Hello,

We sell accessories for home offices and small meeting rooms. Many of our customers teach or present on their feet, and they walk out of a fixed picture. Please design a dual-camera pan-tilt tracking webcam: one 4K camera for the picture, and a second to find the person. It must also hear the speaker and show from the front when it is on.

It stands on a desk or screws onto a 1/4-20 tripod. Facing forward with the head level, it may be 65 mm wide, 65 mm deep and 90 mm tall. It must turn within a circle of 80 mm, cable apart, and weigh no more than 150 g.

It should pan at least 140° each way and tilt at least 60° up, at 100°/s or more. For privacy it must turn its lenses straight down. The built-in microphones must not pick up its movement. The picture should sit level within 1°, with nothing for the user to adjust.

People will handle it. Unplugged, both axes must turn freely by hand, and the head must stay where it is left. It must survive a hand pressing down on the head with 50 N, and a joint forced against its end with 1 N m in pan or 0.5 N m in tilt.

Power and data come through one USB-C socket, 5 V and 1 A at most. It is used indoors, in dry rooms of 10 to 30 °C.

We plan 200,000 a year. It is a mid-priced product, so cost matters, but it must not feel cheap. We assemble in our own hall and buy from the usual circle of subcontractors: sheet metal, foundries, electronics assembly, turned parts, plastics, springs, extrusions, coating and die cutting, plus catalogue motors and optics.

Kind regards,
Product management

## Design

**What the desk and the hand ask**

Moving the head takes little torque. A hand sets the structure: 50 N on the head, and 1 N m or 0.5 N m against the stops. Silence, free turning by hand and the narrow circle decide the drives and the layout.

**Where the axes lie**

The chain is base, turntable with neck and yoke, then head. The head's corners sweep a radius of 21.4 mm about the tilt axis. The yoke's inner face lies 22 mm behind that axis, which leaves 0.6 mm.

I put the tilt axis 9 mm in front of the pan axis. The back of the neck then ends at 27.5 mm, inside the base's 28 mm radius. With crossing axes it would hang out to 36.5 mm. The ears' front corners set the turning circle: √(28² + 22.6²) = 36 mm radius, a little less with their chamfers.

| Choice | Taken | Alternative | Why it loses |
|---|---|---|---|
| Drive | Direct brushless motors | Small motor with gears | Gears are heard. If the train does not back-drive, a hand's 1 N m puts 100 N on the teeth of a 20 mm wheel |
| Head support | Two ears | One arm | 50 N × 18 mm on bearings 3 mm apart gives about 300 N each, far too much for a 3 mm bore |
| Wires across joints | Twisting leads through hollow axes | Slip ring | Travel is limited, and 30 fine coaxial ways would need a large ring |
| Processors | In the base | In the head | The head would shed 2.0 W instead of 0.8 W, beside the image sensors |

The processors' place costs a 30-way harness in place of a few wires.

**Torque without gears**

Pan: about 78 g turns. At a radius of gyration of 25 mm, taken high, that is 4.9 × 10⁻⁵ kg m². Reaching 120°/s in 0.1 s takes 1.0 mN m. The Ø29 motor gives 45 mN m/A × 0.18 A = 8 mN m lasting.

Tilt: the head weighs about 28 g and should balance within 0.7 mm, so gravity asks 0.2 mN m. The Ø18.4 motor gives 16 mN m/A × 0.25 A = 4 mN m. The reserve is meant for bearing drag and the twisting leads, which must be measured.

The ear is only 5.5 mm thick, so the tilt motor reaches 9.2 mm inward from it, into a cup in the head. A ring magnet with two Hall sensors reads pan and leaves the shaft open. A disc magnet and an angle chip read tilt.

**Bearings and stops under a hand**

The pan shaft runs in two 8 × 12 × 3.5 bearings, 10 mm apart. A hand on the middle of the head gives 50 N × 9 mm = 0.45 N m, or 45 N on each, and the upper one also takes the 50 N along the shaft. In tilt, taken as simple supports, the motor side carries 26 N and the idle side 24 N. Pressed at its end, 22 mm to the side, the head puts 119 N on each pan bearing and about 55 N on the near tilt side, still to be compared with their static ratings.

The hard stops lie 2° beyond the working range and keep the hand's torque off the motors:

- Pan: 1 N m / 21.5 mm = 47 N on a lug 1.7 mm thick and 6 mm long. With a 4 mm lever it bends at about 18 MPa.
- Tilt: 0.5 N m / 7.5 mm = 67 N on a Ø2 steel peg, about 200 MPa in bending.

The neck sees 50 N × 32 mm = 1.6 N m, so it is a closed tube of three cells. I estimate 37 MPa there and 55 MPa at the worst corners of neck and yoke, still to be tested. That calls for a glass-filled plastic.

**Keeping the picture level**

Close fits set the horizon:

- Two keys with 0.03 mm a side clock the yoke on the neck, within about 0.2°.
- Two pins 27.5 mm apart clock the camera carrier, within 0.1°.
- Each camera is pushed onto the lower wall of its seat while the adhesive sets.
- The idle pivot floats 0.2 mm in its ear until the bearing has lined it up. Then its screws are tightened.

**Wires through two turning joints**

The leads come with their plugs on, so the plugs size the holes. The four-way plug is 5 × 2.8 mm, 5.7 mm across corners, and passes the pan shaft's lined bore of 5.95 mm. The harness's plug passes the idle pivot's 3.65 mm end-on.

The harness runs up the neck and the left arm, the tilt motor's and sensor's leads up the right. Clips on the base board, a foam pad in the neck and a clip on the head board grip the leads on both sides of the joints that twist them.

**Heat and five volts**

The processors' 1.2 W goes through two pads into the die-cast motor frame. The larger gives 0.9 W through 8 × 8 mm of pad, squeezed to 0.5 mm at 3 W/m K: about 2 K. The rise from the frame through the plastic base to the room must still be worked out.

At the motors' peaks the supply gives 0.45 A for video, 0.06 A for control, 0.16 A for pan and 0.32 A for tilt: 0.99 A. On a weaker port the controller holds the motors back.

**Pieces at 200,000 a year**

Moulds and dies pay at this volume. On the castings, machining is kept to the holes and to the seats of bearings, shaft and motor.

| Pieces | Material | Process and what it asks |
|---|---|---|
| Bowl, drum, head shell, front rim, rear, neck and yoke covers | PC-ABS | Injection moulded, painted; draft, and slides for barbs and cups |
| Turntable, yoke | PBT-GF30 | Injection moulded with slides, painted; even walls, rounded corners |
| Bezel, light guide | PC | Injection moulded |
| Motor frame, pan hub | Aluminium A380 | Die-cast; bearing, shaft and motor seats turned, holes drilled or tapped |
| Camera carrier | Aluminium A380 | Die-cast with two slides, drilled and tapped |
| Tilt motor base, tilt hub, idle pivot | Aluminium 6061-T6 | Turned and milled; small pieces whose fits share one axis |
| Pan and tilt shafts | Stainless 303 | Turned |
| Tripod socket | Brass C360 | Turned, knurled, nickel plated; moulded into the bowl |
| Ear caps, lens rings | Aluminium 5052-H32 | Blanked, anodised |
| Foot | EPDM | Die-cut, self-adhesive |
| Lens gaskets | Silicone | Pressed |
| Four boards | FR4 | Etched, reflowed |

Motors, bearings, magnets, camera modules, cover glass, connectors, leads and 29 screws are bought.

**Putting it together and opening it**

1. Build both motors and the camera carrier on the bench.
2. Screw the tilt motor into the head from the side, fill the head from behind, then fit bezel, rim and window in front.
3. Set the head between the ears with no lead on it. Screw on the motor, lead the harness's plug out through the left ear, then fit the idle pivot from outside.
4. Pass the harness through the pivot and plug it in. Snap on the rear and arm covers.
5. Lead the cables down the open neck, screw on the yoke, and snap on the neck cover.
6. Screw the frame with the pan motor into the drum, drop the plugs through the pan shaft, and screw the turntable to its hub. Fit base board and bowl, calibrate, then stick on the foot.

For service, the foot peels off four screws. The rear cover pries off. With the lenses turned down, clear of the yoke, the camera carrier then lifts out once its plugs and two screws are undone. Window, rim and bezel are bonded, so a scratched window is a poor repair.

**Against the brief**

| Target | Verdict |
|---|---|
| 65 × 65 × 90 mm | Met: 56 × 56 × 79 |
| 80 mm circle | Met: within 72 mm |
| 150 g | Met: about 120 g |
| Pan 140° each way; tilt 60° up and straight down | Met: ±155° and ±90° |
| 100°/s | Not shown yet: for 120°/s, drag must stay below 7 mN m in pan and about 3.7 mN m in tilt |
| Turns by hand unplugged | No gears or brake; the drag of leads and bearings is to be tested |
| Stays where left | To be tested; it relies on the motor's cogging, which must outdo gravity's 0.2 mN m and the leads' spring-back |
| Silent to its microphones | To be tested |
| Level within 1° | To be tested; there is no roll adjustment |
| 50 N, 1 N m, 0.5 N m | To be tested; PBT-GF30 breaks at about 130 MPa, but a weld line can halve that, so the moulds must keep weld lines out of the 55 MPa corners |
| 5 V, 1 A | To be tested: 0.99 A on paper at both motors' peaks, with almost no reserve; above 1 A, the controller must lower those peaks |
| USB-C, 1/4-20 | Met |
| 4K, second camera, sound, light | Fitted; quality to be tested |
| 10 to 30 °C | Not met on paper: I estimate 70 °C at the main camera in a 30 °C room. Such sensors usually keep a clean picture to about 60 °C, so the carrier needs a heat path to the shell, or the head less power |
| 200,000 a year, mid-priced | Processes suit the volume; not costed, so quotes and your target price are needed. Whether it feels cheap must be judged on painted samples |

Other weak spots: the processors' part of the base board must be drawn again to their data sheets. The pan rotor disturbs the Hall sensors, so each unit needs a correction table. The gaps are unsealed, which suits dry rooms only.

design.py (build123d, millimetres) builds the pieces and their assembly, and ends with product, the parts list, where each made piece names the folder of its shop programs. Its other words: bodies: what moves as one, the first standing still; joins: how the copies of a body hold; joints: a tree, each at 0 in the pose drawn; cables: drawn only; order: each copy with the way it comes from, and how far; show: about six seconds of the product at work; yearly: how many are made in a year; spec: the ratings, loads, sizes and flows of such a product; drives: what moves each axis; tools: tool points with their payload. Part 1 of 3:

FILE: design.py
"""Dual-camera pan-tilt tracking webcam: base, turntable with neck and yoke, head. Both axes are direct drives."""
import functools
import math

from build123d import *


# Axes
TILT_Y, TILT_Z = -9, 64
PAN_RANGE, TILT_RANGE = 155, 90
OVERRUN = 2  # from each working limit to its hard stop
WALL, CORNER_R, ROOT_R = 1.4, 0.7, 0.4  # inside radii: between walls, and at the roots of ribs and bosses
PLAY, SNUG = 0.12, 0.03  # a side: where a moulding locates a cover, and where a fit sets an axis or the horizon
BARB = 0.4  # of the covers' snap hooks
GATE_ROOM = 0.5  # for a gate's vestige, from the gated face to the next piece
DRAFT = math.tan(math.radians(1))

# Base
BASE_R, TOP_R, SEAM_Z, DRUM_Z = 28, 27.15, 9.4, 26.1
BOWL_CURVE = [(21.5, 0.5), (24.2, 1.6), (26.2, 3.4), (27.5, 6), (BASE_R, SEAM_Z - 0.1)]
FOOT_R, FOOT_T, BOWL_FLOOR = 20.9, 1, 2.5
LAP_R, LAP_H, LAP_PLAY = 26.75, 1.2, 0.2
DECK_Z, DECK_HOLE_R = 25, 19
STOP_R, LUG_T, LUG_ARC = 21.5, 1.7, 16
TRIPOD_Y, TRIPOD_Z, TRIPOD_L = -11.5, 0.2, 6.7  # ISO 1222 tripod socket, 1/4-20 UNC
TRIPOD_THREAD, TRIPOD_PITCH = 6.35, 1.27
TRIPOD_D, TRIPOD_NOSE_D, TRIPOD_NOSE_H, TRIPOD_COLLAR_D = 8.8, 7.5, 2, 9.4
USB_W, USB_H, USB_L, USB_MOUTH_Y = 8.94, 3.26, 7.35, 27.35  # USB Type-C receptacle at the rear
TONGUE_W = 11.4


def around(radius, *angles):
    """Points on a circle, by their angle from the first axis."""
    return [(radius * math.cos(math.radians(a)), radius * math.sin(math.radians(a))) for a in angles]


# Pan drive
FRAME_Z, FRAME_T, FRAME_R, FRAME_RIM_H = 17, 1.4, 25.3, 1.3
FRAME_HEAD_Z, FRAME_SEAT_Z, BOWL_POST_Z = 17.3, 18.5, 11
PAN_TUBE_D, PAN_SHOULDER_D, PAN_FOOT_Z, PAN_TUBE_Z = 14, 15.8, 12.1, 24
PAN_STATOR_Z, PAN_STATOR_D, PAN_STACK = 19.7, 25, 4
PAN_ROTOR_D, PAN_ROTOR_H, PAN_SPIGOT_H = 29, 6.3, 1.3
PAN_HUB_Z, PAN_HUB_T, PAN_HUB_R, PAN_PILOT_R, PAN_KEY_W = 25.6, 1.3, 18.5, 10.15, 7
PAN_SHAFT_Z, PAN_SHAFT_L, PAN_THREAD_L, PAN_HEAD_D, PAN_HEAD_H = 8.9, 19.8, 2.8, 9.4, 0.5
PAN_SEAT_D, PAN_SEAT_L, PAN_BORE = 8.02, 3.9, 6.2
JOURNAL_PLAY, BOND_PLAY, REAMED_UNDER = 0.01, 0.03, 0.02  # on the diameter: in a bearing, for retaining compound, for a press fit
LINER_T, LEAD_HOLE, GROMMET_BORE = 0.1, 2.5, 1.7
PAN_BEARING, IDLE_BEARING, TILT_BEARING = (8, 12, 3.5), (5, 8, 2.5), (3, 6, 2.5)  # MF128, MR85, MF63: bore, outside, width
PAN_FLANGE, TILT_FLANGE = 0.8, 0.6  # thickness, and how far it stands out
PAN_WASHER_T, NUT_D, NUT_H, RING_MAGNET_D = 0.4, 11, 2, 16
PAN_LEAD_Y = -10
PLUG_WAY_W, PLUG_WAY_R, PLUG_WINDOW_Y, PLUG_SLOT_Y = 4.8, 0.6, -10.7, -11.4  # frame and board pass the stator's JST SH plug
DRUM_SCREWS = around(21.5, 90, 210, 330)
BOWL_SCREWS = around(17.3, 45, 135, 225, 315)
BASE_BOARD_SCREWS = around(22.6, 65, 115, 270)
TURNTABLE_SCREWS = around(16.4, 25, 155, 270)
BASE_BOARD_Z, BASE_BOARD_T, BASE_BOARD_R, BASE_BOARD_HOLE_R = 14.6, 1, 25.2, 8.2
USB_Z = BASE_BOARD_Z - USB_H / 2
CHIP_H, PAD_SIDE, PAD_T = 0.9, 8, 0.6

# Turntable and neck
TURNTABLE_Z, RIM_Z, CONE_RUN = 26.65, 29.3, 1.12
TOP_Z, TOP_SLOPE, SWEEP_R, FLARE_R = 33.2, 0.06, 7, 15
NECK_Y, HUB_R, HUB_BACK_Y = 20, 13.65, 27.5
NECK_ROOM_Z, NECK_ROOM_X = 42, 10.5  # from here up the neck's hollow is narrower
KEEL_X, KEEL_Z, KEEL_T = 5.2, 28.2, 1.3  # two ribs under the turntable
NECK_BORE_R, COVER_R, COVER_T = 11.9, 12.5, 1.2  # the neck's hub and its cover
NECK_HOOK_X, NECK_HOOK_W = 10.15, 4.4
HUB_BORE_R, HUB_KEY_W = 12.3, 1.1
NECK_CABLE_Y, SADDLE_Z, CABLE_PAD = 23.4, 56, (5, 2.1, 6)
HUB_SCREWS = around(8.5, 90, 210, 330)

# Yoke
EAR_R, EAR_IN, EAR_OUT, EAR_EDGE = 13.6, 22.5, 28, 0.5
BAND_H, YOKE_IN_Y, YOKE_IN_R, YOKE_OUT_R = 17.4, 13, 4.5, 11.5
CAP_R, CAP_T = 12.2, 0.5
EAR_WEB, IDLE_WEB, EAR_POCKET_R, TAPE_T = 1.4, 2.9, 10.2, 0.15
STRIP_W, STRIP_T, STRIP_X, STRIP_Y = 3.4, 1.2, 13.1, 2.8  # the covers lie in the arms' top faces
TROUGH_W, TROUGH_FLOOR, PASSAGE_Z = 2.6, 2.4, (-2.6, 2)
SILL_Z, SILL_Y = -5.5, 5.5  # in the hub and the left ear the passages are deeper, so that the harness's plug can dip through
ARM_X, ARM_Y, ARM_R = (EAR_IN + EAR_OUT) / 2, (YOKE_IN_Y + NECK_Y) / 2, (YOKE_IN_R + YOKE_OUT_R) / 2
ARM_HOOK_W, ARM_DRAFT = 1.9, 0.6
HOOK_LEAN, CATCH_ROOM = 3, 0.2  # the covers' hooks: degrees of their flanks, and room past their barbs
BARB_Z = PASSAGE_Z[1] - CATCH_ROOM - 0.05
PRY_X, PRY_W = STRIP_X + 3, 1.6
EAR_PCD_R = 7.5
EAR_SCREWS = around(EAR_PCD_R, 60, 180, 300)
PEG_ANGLE, PEG_D = 120, 2
PEG = around(EAR_PCD_R, PEG_ANGLE)[0]

# Tilt drive; depths run from the ear's inner face into the head
MOUNT_D, MOUNT_T, MOUNT_RECESS_D = 19.4, 1.8, 7.6
MOUNT_PILOT_D, MOUNT_PILOT_H, MOUNT_FLAT, MOUNT_FLATS = 10.4, 0.4, 4.5, (120, 240)
MOUNT_NOTCH_W, MOUNT_NOTCH_Y, MOUNT_NOTCH_R = 8, 4.75, 1.6
TILT_SEAT, TILT_SHOULDER, TILT_TUBE = 2.2, 3.1, 6.5
TILT_TUBE_D, TILT_SHOULDER_D = 7.5, 9.4
TILT_STATOR_D, TILT_STACK, TILT_ROTOR_D, TILT_ROTOR_H = 15, 3, 18.4, 5.6
STATOR_SOCKET_Y, STATOR_SOCKET_DEPTH = 6.9, 1.9
TILT_HUB_T, TILT_RIM_T, TILT_PILOT_D, TILT_PILOT_H, TILT_FLAT = 1.8, 0.8, 6, 1, 2.3
TILT_WASHER_T = 0.3
TILT_SHAFT_L, TILT_HEAD_D, TILT_HEAD_H, MAGNET_SEAT = 8.4, 5.2, 1, 0.5
TILT_JOURNAL_L, TILT_STUB_D = 5.8, 2.5
MAGNET_D, MAGNET_H = 4, 1
ROTOR_SCREWS = around(7, 55, 125, 255)
PIVOT_L, PIVOT_T, PIVOT_NECK_D, PIVOT_BORE, PIVOT_FLOAT = 4.1, 1.8, 6.4, 3.9, 0.2
PIVOT_SLOT_W, PIVOT_SLOT_END, TILT_STOP_T = 3, -1.2, 2.4
PIVOT_HOLE_D, PIVOT_POCKET_W, PIVOT_POCKET_H = 2, 3.6, 0.8
SENSOR_BOARD_R, SENSOR_BOARD_T = 9.8, 0.8
YOKE_IRON = 0.7  # steel ring round the magnets of both rotors

# Head, about the middle of the tilt axis
EYE_X, PILL_R, CROWN, HEAD_X, SHELL_Y, FACE_Y = 7.5, 14.2, 0.15, 22, 15, 16.5
BLEND = (115, 70)  # reach of the blend between snout and barrel, on top and at the ends, as squared height
NOTCH_H, NOTCH_DEPTH = 11.2, 0.25
WINDOW_R, WINDOW_T = 12.35, 0.7
BORDER_Y = -FACE_Y + 0.1 + WINDOW_T
WELL_R, WELL_FLOOR_R, WELL_Y, RIDGES = 8.75, 6.9, -14, 8
RING_D, RING_BORE, RING_T = 9.5, 7.6, 0.3
LIGHT_W, LIGHT_H, LIGHT_Z, LIGHT_ROD_D, LIGHT_HOLE_D = 3.3, 1.2, -10.2, 1.8, 2.3
MIC_PORTS, MIC_PORT_D = around(6, 30, 150, 270), 1
MOUTH_R, MOUTH_Y, TUBE_R = 13, 13.7, 12.5
RECESS_R, RECESS_X, IDLE_X, CUP_R, CUP_X, CUP_WALL = 12.15, 17.7, 18.7, 9.9, 13.3, 1.2
CORE_DRAFT = math.tan(math.radians(0.6))
SEAT_RIBS, SEAT_RIB_W, SEAT_RIB_Z = [(-5.2, 1), (5.2, 1), (-7.4, -1), (7.4, -1)], 1, 11.2  # x, and roof or floor
REAR_HOOKS, CATCH_Y, CATCH_Z = [(0, 1, 6), (-4.6, -1, 3.4), (4.6, -1, 3.4)], 12.9, 11.9  # x, roof or floor, and width
BEZEL_BACK_Y, LENS_D = -12.8, 6
MAIN_CAMERA, ASSIST_CAMERA, CAMERA_Y, CAMERA_L, CAMERA_SEAT = 11, 8, -7.6, 4.4, 1
CARRIER_Y, CARRIER_T, CARRIER_BAND, RAMP_Z = 7.2, 1.6, 13.6, 8.05
CARRIER_SCREWS, CARRIER_PINS, PIN_D = [(-9.3, -10.1), (9.3, 10.1)], [(-9.3, 10.1), (9.3, -10.1)], 1.85
HEAD_BOARD_SCREWS = [(-9.6, 0), (9.6, 0)]
HEAD_BOARD_Y, HEAD_BOARD_T, HEAD_BOARD_X, HEAD_BOARD_Z = 11.4, 1, (-12.2, 14), 8.2
MIC_BOARD_T, MIC_GASKET_T, MIC_INLET = 0.8, 0.6, 0.77
FLEX_X = 4.9

# Parts on the boards that are drawn: x, y and turn in the board's own frame
USB_AT = (0, USB_MOUTH_Y - USB_L / 2, 180)
HARNESS_AT, TILT_MOTOR_AT, TILT_SENSOR_AT, PAN_MOTOR_AT = (21.2, 0, -90), (-20.4, -4, 90), (-20.4, 3.6, 90), (0, -16.6, 180)
BASE_CLIPS_AT = [(15.6, HARNESS_AT[1], 0), (-11.2, TILT_MOTOR_AT[1], 0), (-11.2, TILT_SENSOR_AT[1], 0)]
PROCESSOR_AT, RECOGNISER_AT = (13.9, 0, 0), (-13.9, 0, 0)
HALLS_AT = [(*around(10, a)[0], a + 90) for a in (45, 135)]
SENSOR_SOCKET_AT = (0, -0.3, 0)
HEAD_SOCKET_AT, HEAD_CLIP_AT = (0, 0.4, 0), (-6.6, 6.3, 0)
CAMERA_SOCKETS_AT, MIC_SOCKET_AT = [(-FLEX_X, -5.7, 0), (FLEX_X, -5.7, 0)], (4.6, 5.7, 0)
FLEX_SOCKET_AT = (0, -1.2, -90)
MICS_AT = [(x, y + MIC_INLET, 0) for x, y in MIC_PORTS[:2]] + [(MIC_PORTS[2][0] + MIC_INLET, MIC_PORTS[2][1], -90)]
COAX_SOCKET, CAMERA_SOCKET, MIC_SOCKET, CLIP = (14.4, 2.8, 1), (7.4, 2.6, 0.7), (4.2, 2.6, 0.7), (3, 2, 1.9)  # length, width, height
HARNESS_D, CLIP_AXIS = 1.5, 0.95
SLEEVE_D, MOTOR_LEAD_D, SENSOR_LEAD_D = 1.6, 1.1, 1.2  # shrunk sleeves fill the clips of the two thinner leads

UP = (Align.CENTER, Align.CENTER, Align.MIN)
DOWN = (Align.CENTER, Align.CENTER, Align.MAX)


def outline(plane, *points):
    with BuildSketch(plane) as sketch:
        Polygon(*points, align=None)
    return sketch.sketch


def profile(*points):
    """Half a section (radius, height) for a revolve about Z."""
    return outline(Plane.XZ, *points)


def pill(section):
    """Carries a section, drawn in the YZ plane above the Y axis, round both lenses."""
    with BuildPart() as solid:
        extrude(section, amount=EYE_X, dir=(1, 0, 0))
        mirror(about=Plane.XY)
        revolve(section.moved(Location((EYE_X, 0, 0))), Axis((EYE_X, 0, 0), (0, 1, 0)), 180)
        mirror(about=Plane.YZ)
    return solid.part


def nearest(sketch, *points):
    """The corners of a sketch that lie nearest these points."""
    return [min(sketch.vertices(), key=lambda v: math.dist((v.X, v.Y), point)) for point in points]


def creases(room, low, high):
    """The sharp outer edges of a hollow, between two heights: they are the inside corners of the piece round it."""
    sides = {}
    for face in room.faces():
        for edge in face.edges():
            if low + 0.01 < edge.center().Z < high - 0.01:
                sides.setdefault(edge, []).append(face.normal_at(edge.center()))
    return [edge for edge, (one, *others) in sides.items() for other in others if one.get_angle(other) > 15 and not room.is_inside(edge.center() + (one - other) * 0.05)]


def on(points, z):
    return [(x, y, z) for x, y in points]


# ---------------------------------------------------------------- base

def make_bowl():
    with BuildPart() as bowl:
        with BuildSketch(Plane.XZ):
            with BuildLine():
                Spline(*BOWL_CURVE, tangents=((1, 0.3), (0.03, 1)))
                Polyline(BOWL_CURVE[-1], (BASE_R - 0.1, SEAM_Z), (LAP_R, SEAM_Z), (LAP_R, SEAM_Z + LAP_H), (25.8, SEAM_Z + LAP_H), (25.75, 7.6))
                RadiusArc((25.75, 7.6), (20.8, BOWL_FLOOR), 5.2)
                Polyline((20.8, BOWL_FLOOR), (0, BOWL_FLOOR), (0, FOOT_T), (FOOT_R + 0.2, FOOT_T), (FOOT_R + 0.2, BOWL_CURVE[0][1]), BOWL_CURVE[0])
            make_face()
        revolve(axis=Axis.Z)
        add(tongue())
        with Locations((0, TRIPOD_Y, TRIPOD_Z)):
            Cylinder(TRIPOD_COLLAR_D / 2, FOOT_T, align=UP)
        with Locations(*on(BOWL_SCREWS, BOWL_FLOOR)):
            Cone(3.4, 3.2, BOWL_POST_Z - BOWL_FLOOR, align=UP)
        with Locations((0, TRIPOD_Y, BOWL_FLOOR)):
            Cone(6.3, 6.15, TRIPOD_Z + TRIPOD_L + WALL - BOWL_FLOOR, align=UP)
        fillet([e for e in bowl.edges().filter_by(GeomType.CIRCLE) if abs(e.arc_center.Z - BOWL_FLOOR) < 0.01 and e.radius < 7], ROOT_R)
        # a rib leads the tripod's pull into the two front posts
        x, y = BOWL_SCREWS[-1]
        extrude(outline(Plane.YZ, (y - 0.6, BOWL_FLOOR), (y + 0.6, BOWL_FLOOR), (y + 0.5, TRIPOD_L + 1), (y - 0.5, TRIPOD_L + 1)), amount=x, both=True)
        with Locations(*on(BOWL_SCREWS, FOOT_T)):
            Cone(2.3, 2.15, BOWL_POST_Z - WALL - FOOT_T, align=UP, mode=Mode.SUBTRACT)
            Cylinder(1.15, BOWL_POST_Z, align=UP, mode=Mode.SUBTRACT)
        with Locations((0, TRIPOD_Y, TRIPOD_Z)):
            add(make_tripod_socket(), mode=Mode.SUBTRACT)
            Cylinder(TRIPOD_THREAD / 2 + 0.35, TRIPOD_L, align=UP, mode=Mode.SUBTRACT)
    return bowl.part


def usb_window():
    with BuildSketch(Plane.XZ.offset(-20)) as window:
        with Locations((0, USB_Z)):
            SlotOverall(USB_W + 0.5, USB_H + 0.5)
    return window.sketch


def plug_flat():
    """A flat round the USB opening, so that the plug's body goes fully home."""
    return outline(Plane.YZ, (USB_MOUTH_Y + 0.35, SEAM_Z), (30, SEAM_Z), (30, DRUM_Z), (USB_MOUTH_Y + 0.05, DRUM_Z))


def tongue_outline(play):
    half = TONGUE_W / 2 + play
    return outline(Plane.XZ.offset(-20), (-half - 0.15, SEAM_Z), (half + 0.15, SEAM_Z), (half, USB_Z + play), (-half, USB_Z + play))


def tongue():
    """The lower half of the USB opening; it clocks the bowl in the drum."""
    lean = (BASE_R - TOP_R) / (DRUM_Z - SEAM_Z) * (USB_Z - SEAM_Z)
    with BuildPart() as tab:
        revolve(profile((25.9, SEAM_Z), (BASE_R - 0.1, SEAM_Z), (BASE_R - 0.05 - lean, USB_Z), (26.6, USB_Z), (26.55, SEAM_Z + LAP_H), (25.9, SEAM_Z + LAP_H)), Axis.Z)
        extrude(tongue_outline(0), amount=10, dir=(0, 1, 0), mode=Mode.INTERSECT)
        extrude(usb_window(), amount=10, dir=(0, 1, 0), mode=Mode.SUBTRACT)
        extrude(plug_flat(), amount=10, both=True, mode=Mode.SUBTRACT)
    return tab.part


def make_drum():
    under, lap = DECK_Z - WALL, SEAM_Z + LAP_H + 0.1
    stop_half = 180 - PAN_RANGE - OVERRUN - LUG_ARC / 2
    with BuildPart() as drum:
        with BuildSketch(Plane.XZ) as section:
            Polygon((BASE_R - 0.1, SEAM_Z), (BASE_R, SEAM_Z + 0.1), (TOP_R, DRUM_Z - 0.2), (TOP_R - 0.2, DRUM_Z), (25.3, DRUM_Z),
                    (25.25, DRUM_Z + 1.5), (24.3, DRUM_Z + 1.5), (24.25, DECK_Z), (DECK_HOLE_R, DECK_Z), (DECK_HOLE_R, under),
                    (25.75, under), (26.45, lap), (LAP_R + LAP_PLAY, lap), (LAP_R + LAP_PLAY, SEAM_Z), align=None)
            fillet(nearest(section, (25.3, DRUM_Z), (24.25, DECK_Z), (25.75, under)), ROOT_R)
        revolve(axis=Axis.Z)
        # pan stop: an arc rib on the deck
        rib = profile((STOP_R - 0.7, DECK_Z), (STOP_R + 0.7, DECK_Z), (STOP_R + 0.6, DECK_Z + 2.4), (STOP_R - 0.6, DECK_Z + 2.4))
        revolve(rib.rotate(Axis.Z, 90 - stop_half), Axis.Z, 2 * stop_half)
        # bosses for the motor frame, tied to the wall
        with Locations(*on(DRUM_SCREWS, FRAME_SEAT_Z)):
            Cone(2, 2.15, under - FRAME_SEAT_Z, align=UP)
        with Locations((0, 0, under)), PolarLocations(24.7, len(DRUM_SCREWS), start_angle=90):
            Box(3, 1, 2.8, align=DOWN)
        with Locations(*on(DRUM_SCREWS, FRAME_SEAT_Z)):
            Cone(0.85, 0.8, 5.4, align=UP, mode=Mode.SUBTRACT)
        # USB opening, and room for the board's tab behind it
        extrude(tongue_outline(PLAY), amount=10, dir=(0, 1, 0), mode=Mode.SUBTRACT)
        extrude(usb_window(), amount=10, dir=(0, 1, 0), mode=Mode.SUBTRACT)
        extrude(plug_flat(), amount=10, both=True, mode=Mode.SUBTRACT)
        relief = profile((25, SEAM_Z), (26.7, SEAM_Z), (26.55, FRAME_Z), (25, FRAME_Z))
        revolve(relief.rotate(Axis.Z, 76), Axis.Z, 28, mode=Mode.SUBTRACT)
    return drum.part


def make_foot():
    with BuildPart() as foot:
        Cylinder(FOOT_R, FOOT_T, align=UP)
        with Locations((0, TRIPOD_Y)):
            Cylinder(TRIPOD_COLLAR_D / 2 + 0.15, FOOT_T, align=UP, mode=Mode.SUBTRACT)
    return foot.part


def make_tripod_socket():
    """Moulded into the bowl: the knurl takes the torque and the shoulder behind its nose the pull."""
    thread, body, nose = TRIPOD_THREAD / 2, TRIPOD_D / 2, TRIPOD_NOSE_D / 2
    with BuildPart() as socket:
        revolve(profile((thread + 0.3, 0), (nose, 0), (nose, TRIPOD_NOSE_H), (body, TRIPOD_NOSE_H), (body, TRIPOD_L - 0.3), (body - 0.3, TRIPOD_L),
                        (thread, TRIPOD_L), (thread, 0.3)), Axis.Z)
    return socket.part


def make_motor_frame(stock=0):
    """Carries the pan motor, the base board and the bowl, and spreads the processors' heat. With stock: as cast."""
    top, bore, tube = FRAME_Z + FRAME_T, PAN_BEARING[1] / 2 - 0.005, PAN_TUBE_D / 2 - 0.02
    if stock:
        seat = [(tube + stock + 0.15, PAN_STATOR_Z + stock), (tube + stock, PAN_TUBE_Z + 0.1), (bore - stock, PAN_TUBE_Z + 0.1), (bore - stock - 0.3, FRAME_Z),
                (bore - stock, PAN_FOOT_Z + 0.2 + stock)]
    else:
        seat = [(tube, PAN_STATOR_Z), (tube, PAN_TUBE_Z - 0.2), (tube - 0.2, PAN_TUBE_Z), (bore + 0.2, PAN_TUBE_Z), (bore, PAN_TUBE_Z - 0.2), (bore, PAN_FOOT_Z + 0.2)]
    with BuildPart() as frame:
        with BuildSketch(Plane.XZ) as section:
            Polygon((FRAME_R, FRAME_Z), (FRAME_R - 0.1, top + FRAME_RIM_H), (FRAME_R - 1.2, top + FRAME_RIM_H), (FRAME_R - 1.3, top), (PAN_SHOULDER_D / 2 + 0.1, top),
                    (PAN_SHOULDER_D / 2, PAN_STATOR_Z + stock), *seat, (bore + 0.2, PAN_FOOT_Z), (tube + 0.1, PAN_FOOT_Z), (tube + 0.25, FRAME_Z), align=None)
            fillet(nearest(section, (FRAME_R - 1.3, top), (PAN_SHOULDER_D / 2 + 0.1, top), (tube + 0.25, FRAME_Z)), 0.8)
        revolve(axis=Axis.Z)
        with Locations(*on(BOWL_SCREWS, BOWL_POST_Z)):
            Cone(2, 2.18, FRAME_Z - BOWL_POST_Z, align=UP)
        with Locations(*on(BASE_BOARD_SCREWS, BASE_BOARD_Z + BASE_BOARD_T)):
            Cylinder(2, 1.5, align=UP)
        with Locations(*on(BASE_BOARD_SCREWS, top)):
            Cone(2, 1.9, 1.2, align=UP)
        # collars take the drum's bosses; the screws' heads are sunk clear of the board
        with Locations(*on(DRUM_SCREWS, top)):
            Cone(3.3, 3.25, 1, align=UP)
        with Locations(*on(DRUM_SCREWS, FRAME_SEAT_Z)):
            Cone(2.15, 2.25, 1, align=UP, mode=Mode.SUBTRACT)
            Cylinder(1.25, 4, mode=Mode.SUBTRACT)
        with Locations(*on(DRUM_SCREWS, FRAME_Z)):
            Cone(2.05, 2, FRAME_HEAD_Z - FRAME_Z, align=UP, mode=Mode.SUBTRACT)
        # ways for the driver to the turntable's screws, and a keyhole for the motor's lead: the plug drops through its window, and the grommet clicks into its eye
        with Locations(*on(TURNTABLE_SCREWS, FRAME_Z)):
            Cone(2.1, 2.2, FRAME_T, align=UP, mode=Mode.SUBTRACT)
        with Locations((0, PAN_LEAD_Y, FRAME_Z)):
            Cylinder(LEAD_HOLE / 2, FRAME_T + 0.1, align=UP, mode=Mode.SUBTRACT)
        with BuildSketch(Plane.XY.offset(FRAME_Z)):
            with Locations((0, PLUG_WINDOW_Y)):
                RectangleRounded(PLUG_WAY_W, PLUG_WINDOW_Y - TURNTABLE_SCREWS[-1][1], PLUG_WAY_R, align=(Align.CENTER, Align.MAX))
        extrude(amount=FRAME_T, taper=-3, mode=Mode.SUBTRACT)
        if not stock:
            with Locations(*on(BOWL_SCREWS + BASE_BOARD_SCREWS, BOWL_POST_Z)):
                Cylinder(1, 10, align=UP, mode=Mode.SUBTRACT)
    return frame.part


def make_base_board():
    with BuildPart() as board:
        with BuildSketch() as plan:
            Circle(USB_MOUTH_Y - 1)
            with Locations((0, BASE_R / 2)):
                Rectangle(TONGUE_W, BASE_R, mode=Mode.INTERSECT)
            Circle(BASE_BOARD_R)
            Circle(BASE_BOARD_HOLE_R, mode=Mode.SUBTRACT)
            RectangleRounded(PLUG_WAY_W, -PLUG_SLOT_Y, PLUG_WAY_R, align=(Align.CENTER, Align.MAX), mode=Mode.SUBTRACT)
            fillet([v for v in plan.vertices() if abs(abs(v.X) - TONGUE_W / 2) < 0.01], 0.6)
            with Locations(*BOWL_SCREWS):
                Circle(2.6, mode=Mode.SUBTRACT)
            with Locations(*BASE_BOARD_SCREWS):
                Circle(1.1, mode=Mode.SUBTRACT)
            # pegs and shield legs of the USB socket
            with Locations((0, USB_AT[1] - 2.605)), GridLocations(5.78, 0, 2, 1):
                Circle(0.325, mode=Mode.SUBTRACT)
            for y, length in ((-3.105, 1.7), (1.075, 1.4)):
                with Locations((0, USB_AT[1] + y)), GridLocations(8.64, 0, 2, 1):
                    SlotOverall(length, 0.6, rotation=90, mode=Mode.SUBTRACT)
        extrude(amount=BASE_BOARD_T)
    return board.part


# ---------------------------------------------------------------- pan drive

def make_pan_hub(stock=0):
    """Joins shaft, magnet ring and turntable. With stock: as cast."""
    top, low, bore = PAN_HUB_Z + PAN_HUB_T, PAN_TUBE_Z + PAN_FLANGE, (PAN_BEARING[0] - REAMED_UNDER) / 2
    spigot, tip, boss = PAN_ROTOR_D / 2 - YOKE_IRON - BOND_PLAY / 2, PAN_HUB_Z - PAN_SPIGOT_H, PAN_SHAFT_Z + PAN_SHAFT_L
    if stock:
        seat = [(spigot + stock, tip), (spigot + stock + 0.05, PAN_HUB_Z - stock), (spigot + 1, PAN_HUB_Z - stock), (spigot + 1 + stock, PAN_HUB_Z)]
    else:
        seat = [(spigot - 0.3, tip), (spigot, tip + 0.3), (spigot, PAN_HUB_Z)]
    with BuildPart() as hub:
        revolve(profile((bore - stock - 0.15 * bool(stock), low), (bore + 0.6, low), (bore + 0.8, low + 0.3), (bore + 2, low + 0.3), (bore + 2.4, PAN_HUB_Z),
                        (spigot - 1.3, PAN_HUB_Z), (spigot - 1.15, tip), *seat, (PAN_HUB_R, PAN_HUB_Z), (PAN_HUB_R - 0.05, top), (PAN_PILOT_R, top),
                        (PAN_PILOT_R, top + 0.5), (PAN_PILOT_R - 0.3, top + 0.8), (PAN_PILOT_R - 1.1, top + 0.8), (PAN_PILOT_R - 1.2, top),
                        (bore + 3.6, top), (bore + 1.8, boss), (bore + 0.3, boss), (bore - stock, boss - 0.3 - stock)), Axis.Z)
        with Locations((0, PAN_PILOT_R + 0.05, top)):
            Box(PAN_KEY_W, 2.3, 0.7, align=UP)
        if not stock:
            with Locations(*on(TURNTABLE_SCREWS, PAN_HUB_Z)):
                Cylinder(1, PAN_HUB_T, align=UP, mode=Mode.SUBTRACT)
    return hub.part


def make_pan_shaft():
    """Hollow for the leads and their plugs. Its seat is pressed into the hub, the bearings slide on its journal, and the lower end is threaded M8 x 0.5."""
    r, seat, bore, end = (PAN_BEARING[0] - JOURNAL_PLAY) / 2, PAN_SEAT_D / 2, PAN_BORE / 2, PAN_SHAFT_L + PAN_HEAD_H
    with BuildPart() as shaft:
        revolve(profile((bore + 0.2, 0), (r - 0.35, 0), (r, 0.35), (r, PAN_SHAFT_L - PAN_SEAT_L), (seat, PAN_SHAFT_L - PAN_SEAT_L + 0.3), (seat, PAN_SHAFT_L),
                        (PAN_HEAD_D / 2, PAN_SHAFT_L), (PAN_HEAD_D / 2, end), (bore + 0.4, end), (bore, end - 0.4), (bore, 0.2)), Axis.Z)
    return shaft.part


def stator(outside, bore, stack, slots, coil_inner, coil_end):
    """Frameless wound stator; the stack stands on z = 0."""
    pitch = math.pi * outside / slots
    with BuildPart() as core:
        with BuildSketch():
            Circle(outside / 2)
            Circle(outside / 2 - 0.6, mode=Mode.SUBTRACT)
            with PolarLocations(outside / 2, slots, start_angle=180 / slots):
                Rectangle(2, 0.9, mode=Mode.SUBTRACT)
            with PolarLocations((outside + bore) / 4, slots):
                Rectangle((outside - bore) / 2 - 0.4, pitch / 4)
            Circle(coil_inner - 0.2)
            Circle(bore / 2, mode=Mode.SUBTRACT)
        extrude(amount=stack)
        length = outside / 2 - 0.9 - coil_inner
        with BuildSketch(Plane.YZ.offset(coil_inner)):
            with Locations((0, stack / 2)):
                RectangleRounded(pitch * 0.58, stack + 2 * coil_end, coil_end)
        coil = extrude(amount=length, mode=Mode.PRIVATE)
        with PolarLocations(0, slots):
            add(coil)
    return core.part


def rotor(outside, stator_d, height, magnet_z, magnet_h, poles):
    """Frameless outer rotor: a steel ring lined with magnets. Its mounting end is z = 0."""
    with BuildPart() as ring:
        with BuildSketch():
            Circle(outside / 2)
            Circle(outside / 2 - YOKE_IRON, mode=Mode.SUBTRACT)
        extrude(amount=height)
        with BuildSketch(Plane.XY.offset(magnet_z)):
            Circle(outside / 2 - YOKE_IRON)
            Circle(stator_d / 2 + 0.25, mode=Mode.SUBTRACT)
            with PolarLocations(stator_d / 2, poles):
                Rectangle(4, 0.8, mode=Mode.SUBTRACT)
        extrude(amount=magnet_h)
    return ring.part


def make_pan_stator():
    return stator(PAN_STATOR_D, PAN_TUBE_D, PAN_STACK, 12, 8.8, 1)


def make_pan_rotor():
    return rotor(PAN_ROTOR_D, PAN_STATOR_D, PAN_ROTOR_H, 1.5, 4.8, 14)


def inner_ring(bore, outside, width):
    r, land = bore / 2, bore / 2 + 0.45
    with BuildPart() as ring:
        revolve(profile((r + 0.1, 0), (land, 0), (land, width), (r + 0.1, width), (r, width - 0.1), (r, 0.1)), Axis.Z)
    return ring.part


def outer_ring(bore, outside, width, flange=0):
    """With its balls and shields; a flange lies at z = 0."""
    r, shield = outside / 2, bore / 2 + 0.5
    with BuildPart() as ring:
        revolve(profile((r - 0.45, 0), (r - 0.1, 0), (r, 0.1), (r, width - 0.1), (r - 0.1, width), (r - 0.45, width),
                        (r - 0.45, width - 0.15), (shield, width - 0.15), (shield, 0.15), (r - 0.45, 0.15)), Axis.Z)
        if flange:
            revolve(profile((r - 0.2, 0), (r + flange, 0), (r + flange, flange), (r - 0.2, flange)), Axis.Z)
    return ring.part


def annulus(outside, bore, height):
    with BuildPart() as ring:
        with BuildSketch():
            Circle(outside / 2)
            Circle(bore / 2, mode=Mode.SUBTRACT)
        extrude(amount=height)
    return ring.part


def liner(bore, length):
    return annulus(bore - 0.05, bore - 0.05 - 2 * LINER_T, length)


def make_pan_nut():
    """Round, with two slots for its key."""
    with BuildPart() as nut:
        add(annulus(NUT_D, PAN_BEARING[0], NUT_H))
        Box(NUT_D, 1.2, 0.5, align=UP, mode=Mode.SUBTRACT)
    return nut.part


# ---------------------------------------------------------------- turntable and neck

def neck_half(y, inset=0):
    return HUB_R - inset - (y - NECK_Y) * DRAFT


def neck(inset, foot, y0, y1):
    """The neck's flat sides, from the height foot up to the hub's axis."""
    with BuildPart() as slab:
        extrude(outline(Plane.XY.offset(foot), (neck_half(y0, inset), y0), (neck_half(y1, inset), y1), (-neck_half(y1, inset), y1), (-neck_half(y0, inset), y0)), amount=TILT_Z - foot)
    return slab.part


def hub(inset, y0, y1, arc=360):
    with BuildPart() as drum:
        revolve(outline(Plane.XY.offset(TILT_Z), (0, y0), (neck_half(y0, inset), y0), (neck_half(y1, inset), y1), (0, y1)), Axis((0, 0, TILT_Z), (0, -1, 0)), arc)
    return drum.part


def above_turntable(wall):
    """The free space over the turntable: its top rises to the rear and sweeps up into the neck's face."""
    y, z = NECK_Y + wall, TOP_Z - wall
    with BuildPart() as space:
        with BuildSketch(Plane.YZ) as side:
            Polygon((-50, z - 50 * TOP_SLOPE), (y, z + y * TOP_SLOPE), (y, 100), (-50, 100), align=None)
            fillet(side.vertices().group_by(Axis.X)[-1].sort_by(Axis.Y)[0], SWEEP_R + wall)
        extrude(amount=50, both=True)
    return space.part


@functools.cache
def turntable_form(wall):
    """Rim, cone and flared neck; with a wall, the room inside them."""
    rim = RIM_Z - wall * math.hypot(1, 1 / CONE_RUN)
    cone = outline(Plane.YZ, (0, 0), (-TOP_R - rim * CONE_RUN, 0), (-TOP_R + (50 - rim) * CONE_RUN, 50), (0, 50))
    with BuildPart() as form:
        revolve(cone, Axis.Z)
        add(neck(wall, 0, 0, 40))
        with Locations((0, 15, 50)):
            Box(200, 30, 200, mode=Mode.INTERSECT)
        fillet([e for e in form.edges().filter_by(GeomType.HYPERBOLA) if 1 < e.center().Y < 29], FLARE_R + wall)
        revolve(cone, Axis.Z)
        if wall:
            with Locations((0, 0, TURNTABLE_Z)):
                Cone(TOP_R - wall, TOP_R - wall - 0.2, NECK_ROOM_Z - TURNTABLE_Z, align=UP, mode=Mode.INTERSECT)
        else:
            add(hub(0, 0, 30, 180))
            revolve(outline(Plane.YZ, (0, TURNTABLE_Z), (0.2 - TOP_R, TURNTABLE_Z), (-TOP_R, TURNTABLE_Z + 0.2), (-TOP_R, 90), (0, 90)), Axis.Z, mode=Mode.INTERSECT)
        add(above_turntable(wall), mode=Mode.SUBTRACT)
    return form.part


def hub_cup():
    """Inside the neck's hub, with the cover's seat."""
    ledge = HUB_BACK_Y - COVER_T
    with BuildPart() as cup:
        with BuildSketch(Plane.XY.offset(TILT_Z)) as section:
            Polygon((0, NECK_Y + WALL), (NECK_BORE_R - 0.1, NECK_Y + WALL), (NECK_BORE_R, ledge), (COVER_R + PLAY, ledge), (COVER_R + PLAY, HUB_BACK_Y), (0, HUB_BACK_Y), align=None)
            fillet(nearest(section, (NECK_BORE_R, NECK_Y + WALL)), ROOT_R)
        revolve(axis=Axis((0, 0, TILT_Z), (0, 1, 0)))
    return cup.part


@functools.cache
def neck_room():
    """The neck is a closed tube of three cells; the middle one leads the cables on into the hub."""
    with BuildPart() as room:
        with BuildSketch(Plane.XY.offset(NECK_ROOM_Z)) as plan:
            Circle(TOP_R - WALL - 0.2)
            with Locations((0, NECK_Y + WALL)):
                Rectangle(2 * NECK_ROOM_X, 10, align=(Align.CENTER, Align.MIN), mode=Mode.INTERSECT)
            with GridLocations(2 * KEEL_X, 0, 2, 1):
                Rectangle(KEEL_T, 2 * TOP_R, mode=Mode.SUBTRACT)
        extrude(amount=TILT_Z - NECK_ROOM_Z - 6, taper=ARM_DRAFT)
        fillet(creases(room.part, NECK_ROOM_Z, TILT_Z - 6), CORNER_R)
        with BuildSketch(Plane.XZ):
            with Locations((0, TILT_Z)):
                Circle(NECK_BORE_R + WALL)
            with Locations((0, TILT_Z - 10)):
                Rectangle(2 * KEEL_X, 10, align=(Align.CENTER, Align.MAX), mode=Mode.SUBTRACT)
        extrude(amount=-30, mode=Mode.SUBTRACT)
    return room.part


@functools.cache
def under_turntable():
    """The hollow underside, round its bosses, its pilot ring and two keels that carry the neck and guide the cables."""
    seat = PAN_HUB_Z + PAN_HUB_T
    with BuildPart() as pilot:
        revolve(profile((PAN_PILOT_R + 0.4, seat), (PAN_PILOT_R + 1.2, seat), (PAN_PILOT_R + 1.3, TOP_Z), (PAN_PILOT_R + PLAY - 0.08, TOP_Z), (PAN_PILOT_R + PLAY, seat + 0.25)), Axis.Z)
        half = PAN_KEY_W / 2 + PLAY
        extrude(outline(Plane.XZ, (-half, seat), (half, seat), (half - 0.1, TOP_Z), (0.1 - half, TOP_Z)), amount=15, dir=(0, 1, 0), mode=Mode.SUBTRACT)
    with BuildPart() as room:
        add(turntable_form(WALL))
        # the walls' inside corners: under the top, then along the rim, which runs out into the neck's narrow flanks
        sky = above_turntable(WALL)
        fillet([e for e in creases(room.part, TURNTABLE_Z, NECK_ROOM_Z) if sky.distance_to(e.center()) < 0.01], CORNER_R)
        fillet(creases(room.part, TURNTABLE_Z, NECK_ROOM_Z), CORNER_R - 0.1)
        add(pilot.part, mode=Mode.SUBTRACT)
        with BuildSketch(Plane.XZ.offset(-PAN_PILOT_R + 0.9)):
            for x in (-KEEL_X, KEEL_X):
                Polygon((x - 0.5, KEEL_Z), (x + 0.5, KEEL_Z), (x + KEEL_T / 2, NECK_ROOM_Z), (x - KEEL_T / 2, NECK_ROOM_Z), align=None)
        extrude(amount=-TOP_R, mode=Mode.SUBTRACT)
        with Locations(*on(TURNTABLE_SCREWS, seat)):
            Cone(2, 2.15, 7, align=UP, mode=Mode.SUBTRACT)
        # where the keels meet the ring, then the roots of ring, keels and bosses
        fillet([e for e in creases(room.part, KEEL_Z, NECK_ROOM_Z) if e.center().Y < NECK_Y and sky.distance_to(e.center()) > 0.01], CORNER_R - 0.1)
        fillet(creases(room.part, KEEL_Z, NECK_ROOM_Z), ROOT_R)
        for x, y in TURNTABLE_SCREWS:
            with Locations((x, y, seat)):
                Cone(0.74, 0.67, TOP_Z + y * TOP_SLOPE - 1.1 - seat, align=UP)
    return room.part


def stop_lug():
    """The pan stop: an arc that hangs from the turntable down to the drum's deck."""
    root, tip, inner, outer = DECK_Z + 6, DECK_Z + 0.5, STOP_R - LUG_T / 2, STOP_R + LUG_T / 2
    with BuildPart() as lug:
        revolve(profile((inner, root), (outer, root), (outer - 0.07, tip), (inner + 0.07, tip)), Axis.Z)
        extrude(outline(Plane.XY.offset(root), (0, 0), *around(BASE_R, 270 - LUG_ARC / 2, 270 + LUG_ARC / 2)), amount=tip - root, taper=0.7, mode=Mode.INTERSECT)
    return lug.part


def make_turntable():
    plate = NECK_Y + WALL
    with BuildPart() as turntable:
        add(turntable_form(0))
        add(under_turntable(), mode=Mode.SUBTRACT)
        # the lug is rounded into the top at its two ends, which take the knock; along its arcs a radius would sink the face above
        add(stop_lug())
        fillet(turntable.edges(Select.NEW).sort_by(SortBy.LENGTH)[:2], ROOT_R)
        add(hub(0, NECK_Y, HUB_BACK_Y))
        chamfer(turntable.faces().sort_by(Axis.Y)[-1].edges(), 0.2)
        add([neck_room(), hub_cup()], mode=Mode.SUBTRACT)
        # the cables lie on two saddles
        with Locations((0, plate, SADDLE_Z - 1.3), (0, plate, SADDLE_Z + 1.7)):
            Box(7, NECK_CABLE_Y - plate - HARNESS_D / 2, 1, align=(Align.CENTER, Align.MIN, Align.CENTER))
        # pilot ring for the yoke, with gaps for its two keys
        with BuildSketch(Plane.XZ.offset(-NECK_Y)):
            with Locations((0, TILT_Z)):
                Circle(HUB_BORE_R - PLAY)
                Circle(HUB_BORE_R - 1.1, mode=Mode.SUBTRACT)
                Rectangle(HUB_KEY_W + 2 * SNUG + 0.02, 2 * HUB_R, mode=Mode.SUBTRACT)
        extrude(amount=1)
        # holes for cables, screws and the cover's hooks
        with BuildSketch(Plane.XZ.offset(-NECK_Y)):
            with Locations((0, TILT_Z - 0.6)):
                RectangleRounded(7, 8, 1.5)
            with Locations((0, TILT_Z)):
                with Locations(*HUB_SCREWS):
                    Circle(1.15)
                with GridLocations(2 * NECK_HOOK_X - 1.7, 0, 2, 1):
                    Rectangle(1.8, NECK_HOOK_W + 0.4)
        extrude(amount=-WALL, mode=Mode.SUBTRACT)
    return turntable.part


def make_neck_cover():
    """Two hooks catch behind the hub's floor; a flat at the bottom leaves room for a pry blade and the gate's vestige."""
    ledge, x = HUB_BACK_Y - COVER_T, NECK_HOOK_X
    hook = outline(Plane.XY.offset(TILT_Z), (x - 0.05, ledge), (x, NECK_Y), (x + 0.05 + BARB, NECK_Y - 0.2), (x + 0.05 + BARB, NECK_Y - 0.4), (x - 0.3, NECK_Y - 1.6),
                   (x - 1.05, NECK_Y - 1.6), (x - 1.2, ledge))
    with BuildPart() as cover:
        revolve(outline(Plane.XY.offset(TILT_Z), (0, ledge), (COVER_R, ledge), (COVER_R, HUB_BACK_Y - 0.1), (COVER_R - 0.1, HUB_BACK_Y), (0, HUB_BACK_Y)), Axis((0, 0, TILT_Z), (0, 1, 0)))
        leg = extrude(hook, amount=NECK_HOOK_W / 2, both=True)
        mirror(leg, about=Plane.YZ)
        with Locations((0, HUB_BACK_Y, TILT_Z - COVER_R - PLAY)):
            Box(COVER_R, 2 * COVER_T, 2 * GATE_ROOM, mode=Mode.SUBTRACT)
    return cover.part


# ---------------------------------------------------------------- yoke, about the hub's axis

def yoke_plan(x, y, radius):
    with BuildSketch() as plan:
        Polygon((-x, -30), (x, -30), (x, y), (-x, y), align=None)
        fillet(plan.vertices().group_by(Axis.Y)[-1], radius)
    return plan.sketch


def arm_strip(width, z, play=0):
    """A band along the middle of the right arm, from hub to ear."""
    with BuildSketch() as plan:
        for half, mode in ((width / 2 - play, Mode.ADD), (play - width / 2, Mode.SUBTRACT)):
            add(yoke_plan(ARM_X + half, ARM_Y + half, ARM_R + half), mode=mode)
        with Locations((STRIP_X + play, STRIP_Y + play)):
            Rectangle(30, 30, align=(Align.MIN, Align.MIN), mode=Mode.INTERSECT)
    return plan.sketch.moved(Location((0, 0, z)))


def cable_trough():
    """A slot in the right arm, between two full walls, with a ledge for its cover; a notch takes a pry blade and the vestige of the cover's gate."""
    ledge = BAND_H / 2 - STRIP_T
    with BuildPart() as trough:
        extrude(arm_strip(TROUGH_W, ledge), amount=TROUGH_FLOOR + STRIP_T - BAND_H, taper=ARM_DRAFT)
        fillet(trough.faces().sort_by(Axis.Z)[0].edges(), 0.8)
        extrude(arm_strip(STRIP_W, ledge), amount=STRIP_T + 1)
        with Locations((PRY_X, ARM_Y + STRIP_W / 2 - PLAY, ledge)):
            Box(PRY_W, 2 * GATE_ROOM, STRIP_T + 1, align=UP)
    return trough.part


def fork_room():
    """Between the arms: their faces lean back from the parting, but for a flat land under two of the motor's screws."""
    with BuildPart() as room:
        extrude(yoke_plan(EAR_IN, YOKE_IN_Y, YOKE_IN_R), amount=HUB_R + 1, taper=-ARM_DRAFT)
        mirror(about=Plane.XY)
        with Locations((EAR_IN, TILT_Y + EAR_SCREWS[0][0], 0)):
            Box(2, 2.6, 16, align=(Align.MIN, Align.CENTER, Align.CENTER), mode=Mode.SUBTRACT)
    return room.part

def mount_pilot(play):
    """The motor base's pilot, round but for two flats, as the ears see it (y, z)."""
    with BuildSketch() as pilot:
        Circle(MOUNT_PILOT_D / 2 + play)
        for angle in MOUNT_FLATS:
            with Locations(*around(MOUNT_FLAT + play + 1, angle)):
                Rectangle(2, MOUNT_PILOT_D, rotation=angle, mode=Mode.SUBTRACT)
    return pilot.sketch


def ear_room(web):
    """In the right ear: the room behind its web, the cap's seat, and the cables' passage from the trough."""
    floor, seat = EAR_IN + web, EAR_OUT - CAP_T - TAPE_T
    with BuildPart() as room:
        revolve(outline(Plane.XY, (floor, 0), (floor, EAR_POCKET_R - 0.1), (seat, EAR_POCKET_R), (seat, CAP_R + PLAY), (EAR_OUT, CAP_R + PLAY), (EAR_OUT, 0)), Axis.X)
        low, high = PASSAGE_Z
        extrude(outline(Plane.YZ.offset(EAR_IN + EAR_WEB), (0, low), (CAP_R - 0.2, low), (CAP_R - 0.2, high), (0, high)), amount=seat - EAR_IN - EAR_WEB)
    return room.part


def motor_ear_pocket():
    """A keyed hole takes the motor's pilot, and a window beside it the stator's plug."""
    with BuildPart() as pocket:
        add(ear_room(EAR_WEB))
        with BuildSketch(Plane.YZ.offset(EAR_IN)):
            add(mount_pilot(SNUG))
            with Locations(*EAR_SCREWS):
                Circle(0.9)
            Rectangle(EAR_POCKET_R - 0.3, -2 * PASSAGE_Z[0], align=(Align.MIN, Align.CENTER))
            with Locations((0, sum(PASSAGE_Z) / 2)):
                Rectangle(CAP_R - 0.8, PASSAGE_Z[1] - PASSAGE_Z[0], align=(Align.MIN, Align.CENTER))
        extrude(amount=EAR_WEB)
    return pocket.part.moved(Location((0, TILT_Y, 0)))


def idle_ear_pocket():
    """The pivot floats in its holes until its bearing has lined it up; the stop peg bears on the sides of a slot."""
    with BuildPart() as pocket:
        add(mirror(ear_room(IDLE_WEB), about=Plane.YZ, mode=Mode.PRIVATE))
        with BuildSketch(Plane.YZ.offset(-EAR_IN)):
            Circle(PIVOT_NECK_D / 2 + PIVOT_FLOAT)
            with Locations(PEG):
                SlotOverall(PEG_D + 2 * PIVOT_FLOAT, PEG_D + 0.1, rotation=PEG_ANGLE)
            with Locations(*EAR_SCREWS):
                Circle(0.6)
        extrude(amount=-IDLE_WEB)
        with BuildSketch(Plane.YZ.offset(-EAR_IN - EAR_WEB)):
            Polygon((SILL_Y, 0), (SILL_Y, SILL_Z), (CAP_R - 2.3, SILL_Z), (CAP_R - 0.2, PASSAGE_Z[0] - 0.15), (CAP_R - 0.2, 0), align=None)
        extrude(amount=EAR_IN + EAR_WEB - EAR_OUT)
    return pocket.part.moved(Location((0, TILT_Y, 0)))


def hub_room():
    """Inside the yoke's hub, round three screw bosses and two keys, with the cables' passages to the troughs."""
    floor = YOKE_IN_Y + WALL
    with BuildPart() as room:
        revolve(outline(Plane.XY, (0, floor), (HUB_BORE_R - 0.1, floor), (HUB_BORE_R, NECK_Y - 0.3), (HUB_BORE_R + 0.3, NECK_Y), (0, NECK_Y)), Axis.Y)
        with BuildSketch(Plane.XZ.offset(-NECK_Y)):
            with Locations((0, (PASSAGE_Z[1] + SILL_Z) / 2)):
                Rectangle(2 * STRIP_X + 0.5, PASSAGE_Z[1] - SILL_Z + 0.06)
        extrude(amount=NECK_Y - ARM_Y + TROUGH_W / 2 + 0.1, taper=ARM_DRAFT)
        with Locations(Plane.XZ.offset(-NECK_Y)), Locations(*HUB_SCREWS):
            Cone(2.15, 2, NECK_Y - floor, rotation=(180, 0, 0), align=DOWN, mode=Mode.SUBTRACT)
        half = HUB_KEY_W / 2
        for z in (10, -13):
            extrude(outline(Plane.XY.offset(z), (-half - 0.06, floor), (half + 0.06, floor), (half, NECK_Y - 0.3), (half - 0.15, NECK_Y), (0.15 - half, NECK_Y), (-half, NECK_Y - 0.3)),
                    amount=3, mode=Mode.SUBTRACT)
        with Locations(Plane.XZ.offset(-NECK_Y)), Locations(*HUB_SCREWS):
            Cone(0.85, 0.8, NECK_Y - floor, align=UP)
    return room.part


def make_yoke():
    with BuildPart() as yoke:
        with BuildSketch(Plane.YZ) as side:
            with Locations((TILT_Y, 0)):
                Circle(EAR_R)
            Polygon((TILT_Y, -BAND_H / 2), (NECK_Y, -BAND_H / 2), (NECK_Y, BAND_H / 2), (TILT_Y, BAND_H / 2), align=None)
            fillet([v for v in side.vertices() if TILT_Y < v.X < 3], 1.5)
        extrude(amount=EAR_OUT, both=True)
        with BuildSketch(Plane.XZ.offset(-NECK_Y)) as front:
            Circle(HUB_R)
            Rectangle(2 * HUB_R + 4, BAND_H)
            fillet([v for v in front.vertices() if abs(v.X) < HUB_R and abs(v.Y) > 1], 5)
        extrude(amount=NECK_Y - YOKE_IN_Y + 1)
        extrude(yoke_plan(EAR_OUT, NECK_Y, YOKE_OUT_R), amount=20, both=True, mode=Mode.INTERSECT)
        rim = Wire(yoke_plan(EAR_OUT, NECK_Y, YOKE_OUT_R).edges())
        chamfer([e for e in yoke.edges() if rim.distance_to((e.position_at(0.5).X, e.position_at(0.5).Y, 0)) < 0.01 and not (e.geom_type == GeomType.LINE and abs(e.center().Z) < 0.01)], EAR_EDGE)
        for hollow in (fork_room(), cable_trough(), motor_ear_pocket(), idle_ear_pocket(), hub_room()):
            add(hollow, mode=Mode.SUBTRACT)
        mirror(cable_trough(), about=Plane.YZ, mode=Mode.SUBTRACT)
    return yoke.part


def arm_hooks(*section):
    """A section (along the arm, height) at both ends of the right trough. Its flanks lean in from the ledge down, so that the mould's halves shut at an angle."""
    ledge, root = BAND_H / 2 - STRIP_T, ARM_HOOK_W / 2
    tip = root - ledge * math.tan(math.radians(HOOK_LEAN))
    with BuildPart() as hook:
        extrude(outline(Plane.XZ, *section), amount=ARM_HOOK_W, both=True)
        extrude(outline(Plane.YZ, (-tip, 0), (tip, 0), (root, ledge), (-root, ledge)), amount=5, both=True, mode=Mode.INTERSECT)
    return [hook.part.moved(Location((STRIP_X, ARM_Y, 0))), hook.part.moved(Location((ARM_X, STRIP_Y, 0), (0, 0, 90)))]


def make_right_yoke_cover():
    """A strip with a hook at each end, which catches under the roof of a cable passage."""
    top, roof = BAND_H / 2, PASSAGE_Z[1]
    hook = [(PLAY, top - STRIP_T), (PLAY - 0.05, roof - CATCH_ROOM), (-BARB, BARB_Z), (-BARB, BARB_Z - 0.2), (0.25, roof - 1.4), (1.15, roof - 1.4), (1.3, top - STRIP_T)]
    with BuildPart() as cover:
        extrude(arm_strip(STRIP_W, top - STRIP_T, PLAY), amount=STRIP_T)
        add(arm_hooks(*hook))
    return cover.part


def make_left_yoke_cover():
    with BuildPart() as cover:
        add(mirror(make_right_yoke_cover(), about=Plane.YZ, mode=Mode.PRIVATE))
    return cover.part


def make_ear_cap():
    with BuildPart() as cap:
        Cylinder(CAP_R, CAP_T, align=UP)
    return cap.part


# ---------------------------------------------------------------- tilt drive and idle pivot

def across(points):
    """A pattern of the ears (y, z) in the frame of a piece whose axis is the tilt axis."""
    return [(z, y) for y, z in points]


LEFT_PEG = (-PEG[1], PEG[0])


def make_tilt_motor_base():
    """Its keyed pilot drops into the ear; the stator's socket lies in the notch, below the flange's face."""
    bore, tube, shoulder, pilot = TILT_BEARING[1] / 2 - 0.005, TILT_TUBE_D / 2 - 0.02, TILT_SHOULDER_D / 2, MOUNT_PILOT_D / 2
    with BuildPart() as base:
        revolve(profile((MOUNT_RECESS_D / 2, -MOUNT_PILOT_H), (pilot - 0.1, -MOUNT_PILOT_H), (pilot, 0.1 - MOUNT_PILOT_H), (pilot, 0), (MOUNT_D / 2 - 0.3, 0), (MOUNT_D / 2, 0.3),
                        (MOUNT_D / 2, MOUNT_T), (shoulder, MOUNT_T), (shoulder, TILT_SHOULDER), (tube, TILT_SHOULDER), (tube, TILT_TUBE - 0.2), (tube - 0.2, TILT_TUBE),
                        (bore + 0.1, TILT_TUBE), (bore, TILT_TUBE - 0.1), (bore, TILT_SEAT), (MOUNT_RECESS_D / 2, TILT_SEAT)), Axis.Z)
        with BuildSketch():
            for angle in MOUNT_FLATS:
                with Locations(*across(around(MOUNT_FLAT + 1, angle))):
                    Rectangle(2, MOUNT_PILOT_D, rotation=90 - angle)
        extrude(amount=-MOUNT_PILOT_H, mode=Mode.SUBTRACT)
        with BuildSketch(Plane.XY.offset(-MOUNT_PILOT_H)):
            with Locations((0, MOUNT_NOTCH_Y)):
                RectangleRounded(MOUNT_NOTCH_W, 10, MOUNT_NOTCH_R, align=(Align.CENTER, Align.MIN))
            with Locations(*across(EAR_SCREWS)):
                Circle(0.8)
        extrude(amount=MOUNT_PILOT_H + MOUNT_T, mode=Mode.SUBTRACT)
    return base.part


def make_tilt_hub():
    """Joins shaft and magnet ring to the head; z = 0 lies on the floor of the head's cup, and a flat on the pilot clocks it there."""
    bore, pilot, spigot = TILT_STUB_D / 2, TILT_PILOT_D / 2, TILT_ROTOR_D / 2 - YOKE_IRON - 0.03
    with BuildPart() as disc:
        revolve(profile((bore, TILT_PILOT_H), (pilot - 0.3, TILT_PILOT_H), (pilot, TILT_PILOT_H - 0.3), (pilot, 0), (TILT_ROTOR_D / 2, 0), (TILT_ROTOR_D / 2, -TILT_RIM_T),
                        (spigot, -TILT_RIM_T), (spigot, 0.3 - TILT_HUB_T), (spigot - 0.3, -TILT_HUB_T), (bore + 0.1, -TILT_HUB_T), (bore, 0.1 - TILT_HUB_T)), Axis.Z)
        with Locations((0, TILT_FLAT)):
            Box(TILT_PILOT_D, 2, TILT_PILOT_H, align=(Align.CENTER, Align.MIN, Align.MIN), mode=Mode.SUBTRACT)
        with Locations(*across(ROTOR_SCREWS)):
            Cylinder(0.8, TILT_HUB_T, align=DOWN, mode=Mode.SUBTRACT)
    return disc.part


def make_tilt_shaft():
    """Its head bears on the outer bearing and holds the encoder's magnet; the hub is bonded on its stub, against the shoulder that sets the preload."""
    r, stub, head, seat = (TILT_BEARING[0] - JOURNAL_PLAY) / 2, (TILT_STUB_D - BOND_PLAY) / 2, TILT_HEAD_D / 2, MAGNET_D / 2 + 0.05
    with BuildPart() as shaft:
        revolve(profile((0, MAGNET_SEAT - TILT_HEAD_H), (seat, MAGNET_SEAT - TILT_HEAD_H), (seat, -TILT_HEAD_H), (head, -TILT_HEAD_H), (head, -0.2), (r + 0.45, 0),
                        (r, 0), (r, TILT_JOURNAL_L), (stub, TILT_JOURNAL_L), (stub, TILT_SHAFT_L - 0.3), (stub - 0.3, TILT_SHAFT_L), (0, TILT_SHAFT_L)), Axis.Z)
    return shaft.part


def make_tilt_stator():
    """With the terminal board on which its windings end, and that board's socket."""
    face = STATOR_SOCKET_DEPTH - TILT_SHOULDER
    with BuildPart() as wound:
        add(stator(TILT_STATOR_D, TILT_TUBE_D, TILT_STACK, 9, 4.9, 0.7))
        with Locations((0, STATOR_SOCKET_Y + 0.2, face)):
            Box(5.6, 4.6, 0.6, align=UP)
        add(make_low_socket(3).moved(Location((0, STATOR_SOCKET_Y, face), (180, 0, 0))))
    return wound.part


def make_tilt_rotor():
    return rotor(TILT_ROTOR_D, TILT_STATOR_D, TILT_ROTOR_H, 2, 3.6, 12)


def make_idle_pivot():
    """It goes in from outside the ear. The harness comes through a slot in its flange, and the bearing floats on its journal."""
    bore, neck, journal, back = PIVOT_BORE / 2, PIVOT_NECK_D / 2, (IDLE_BEARING[0] - JOURNAL_PLAY) / 2, -IDLE_WEB - PIVOT_T
    with BuildPart() as pivot:
        revolve(profile((bore, back), (MOUNT_D / 2, back), (MOUNT_D / 2, -IDLE_WEB), (neck, -IDLE_WEB), (neck, 0), (neck - 0.4, 0.4), (journal, 0.4), (journal, PIVOT_L - 0.25),
                        (journal - 0.25, PIVOT_L), (bore, PIVOT_L)), Axis.Z)
        with BuildSketch(Plane.XY.offset(back)):
            Rectangle(PIVOT_SLOT_W, MOUNT_D, align=(Align.CENTER, Align.MIN))
            with Locations(*across(EAR_SCREWS)):
                Circle(PIVOT_HOLE_D / 2)
            with Locations(LEFT_PEG):
                Circle((PEG_D - REAMED_UNDER) / 2)
        extrude(amount=PIVOT_SLOT_END - back, mode=Mode.SUBTRACT)
        # the screws' heads lie in pockets, flush with the flange
        with BuildSketch(Plane.XY.offset(back)):
            for x, y in across(EAR_SCREWS):
                SlotCenterPoint((2 * x, 2 * y), (x, y), PIVOT_POCKET_W)
        extrude(amount=PIVOT_POCKET_H, mode=Mode.SUBTRACT)
    return pivot.part


def make_tilt_sensor_board():
    with BuildPart() as board:
        with BuildSketch():
            Circle(SENSOR_BOARD_R)
            with Locations((0, SENSOR_BOARD_R)):
                SlotOverall(8, 4.4, rotation=90, mode=Mode.SUBTRACT)
            with Locations(*across(EAR_SCREWS)):
                Circle(0.85, mode=Mode.SUBTRACT)
        extrude(amount=SENSOR_BOARD_T)
    return board.part


# ---------------------------------------------------------------- head

def skin_height(x, y):
    """Squared half height of the head: a crowned snout along Y, blended into a barrel along X."""
    out = max(x - EYE_X, 0) ** 2
    snout = (PILL_R + CROWN * (1 - (y / SHELL_Y) ** 2)) ** 2 - out
    barrel = EAR_R ** 2 - y ** 2 - 30 * max(x - HEAD_X, 0) ** 3
    reach = BLEND[0] + (BLEND[1] - BLEND[0]) * min(out / PILL_R ** 2, 1)
    return max(snout, barrel) + max(reach - abs(snout - barrel), 0) ** 3 / (6 * reach ** 2)


def skin_section(y):
    """The head's outline across Y, closed a little beyond the side faces."""
    tip, beyond = 0, 30
    while beyond - tip > 1e-6:
        x = (tip + beyond) / 2
        tip, beyond = (x, beyond) if skin_height(x, y) > 0 else (tip, x)
    quarter = [(x, math.sqrt(skin_height(x, y))) for _, x in around(tip, *range(0, 90, 3))] + [(tip, 0)]
    half = [(x, -z) for x, z in quarter] + quarter[-2::-1]
    ring = half + [(-x, z) for x, z in half[-2:0:-1]]
    return Face(Wire(Edge.make_spline([(x, y, z) for x, z in ring], periodic=True, parameters=list(range(len(ring) + 1)))))


@functools.cache
def head_skin():
    steps = around(SHELL_Y / math.sin(math.radians(78)), *range(-78, 79, 4))
    with BuildPart() as skin:
        loft([skin_section(y) for _, y in steps])
        Box(2 * HEAD_X, 50, 50, mode=Mode.INTERSECT)
    return skin.part
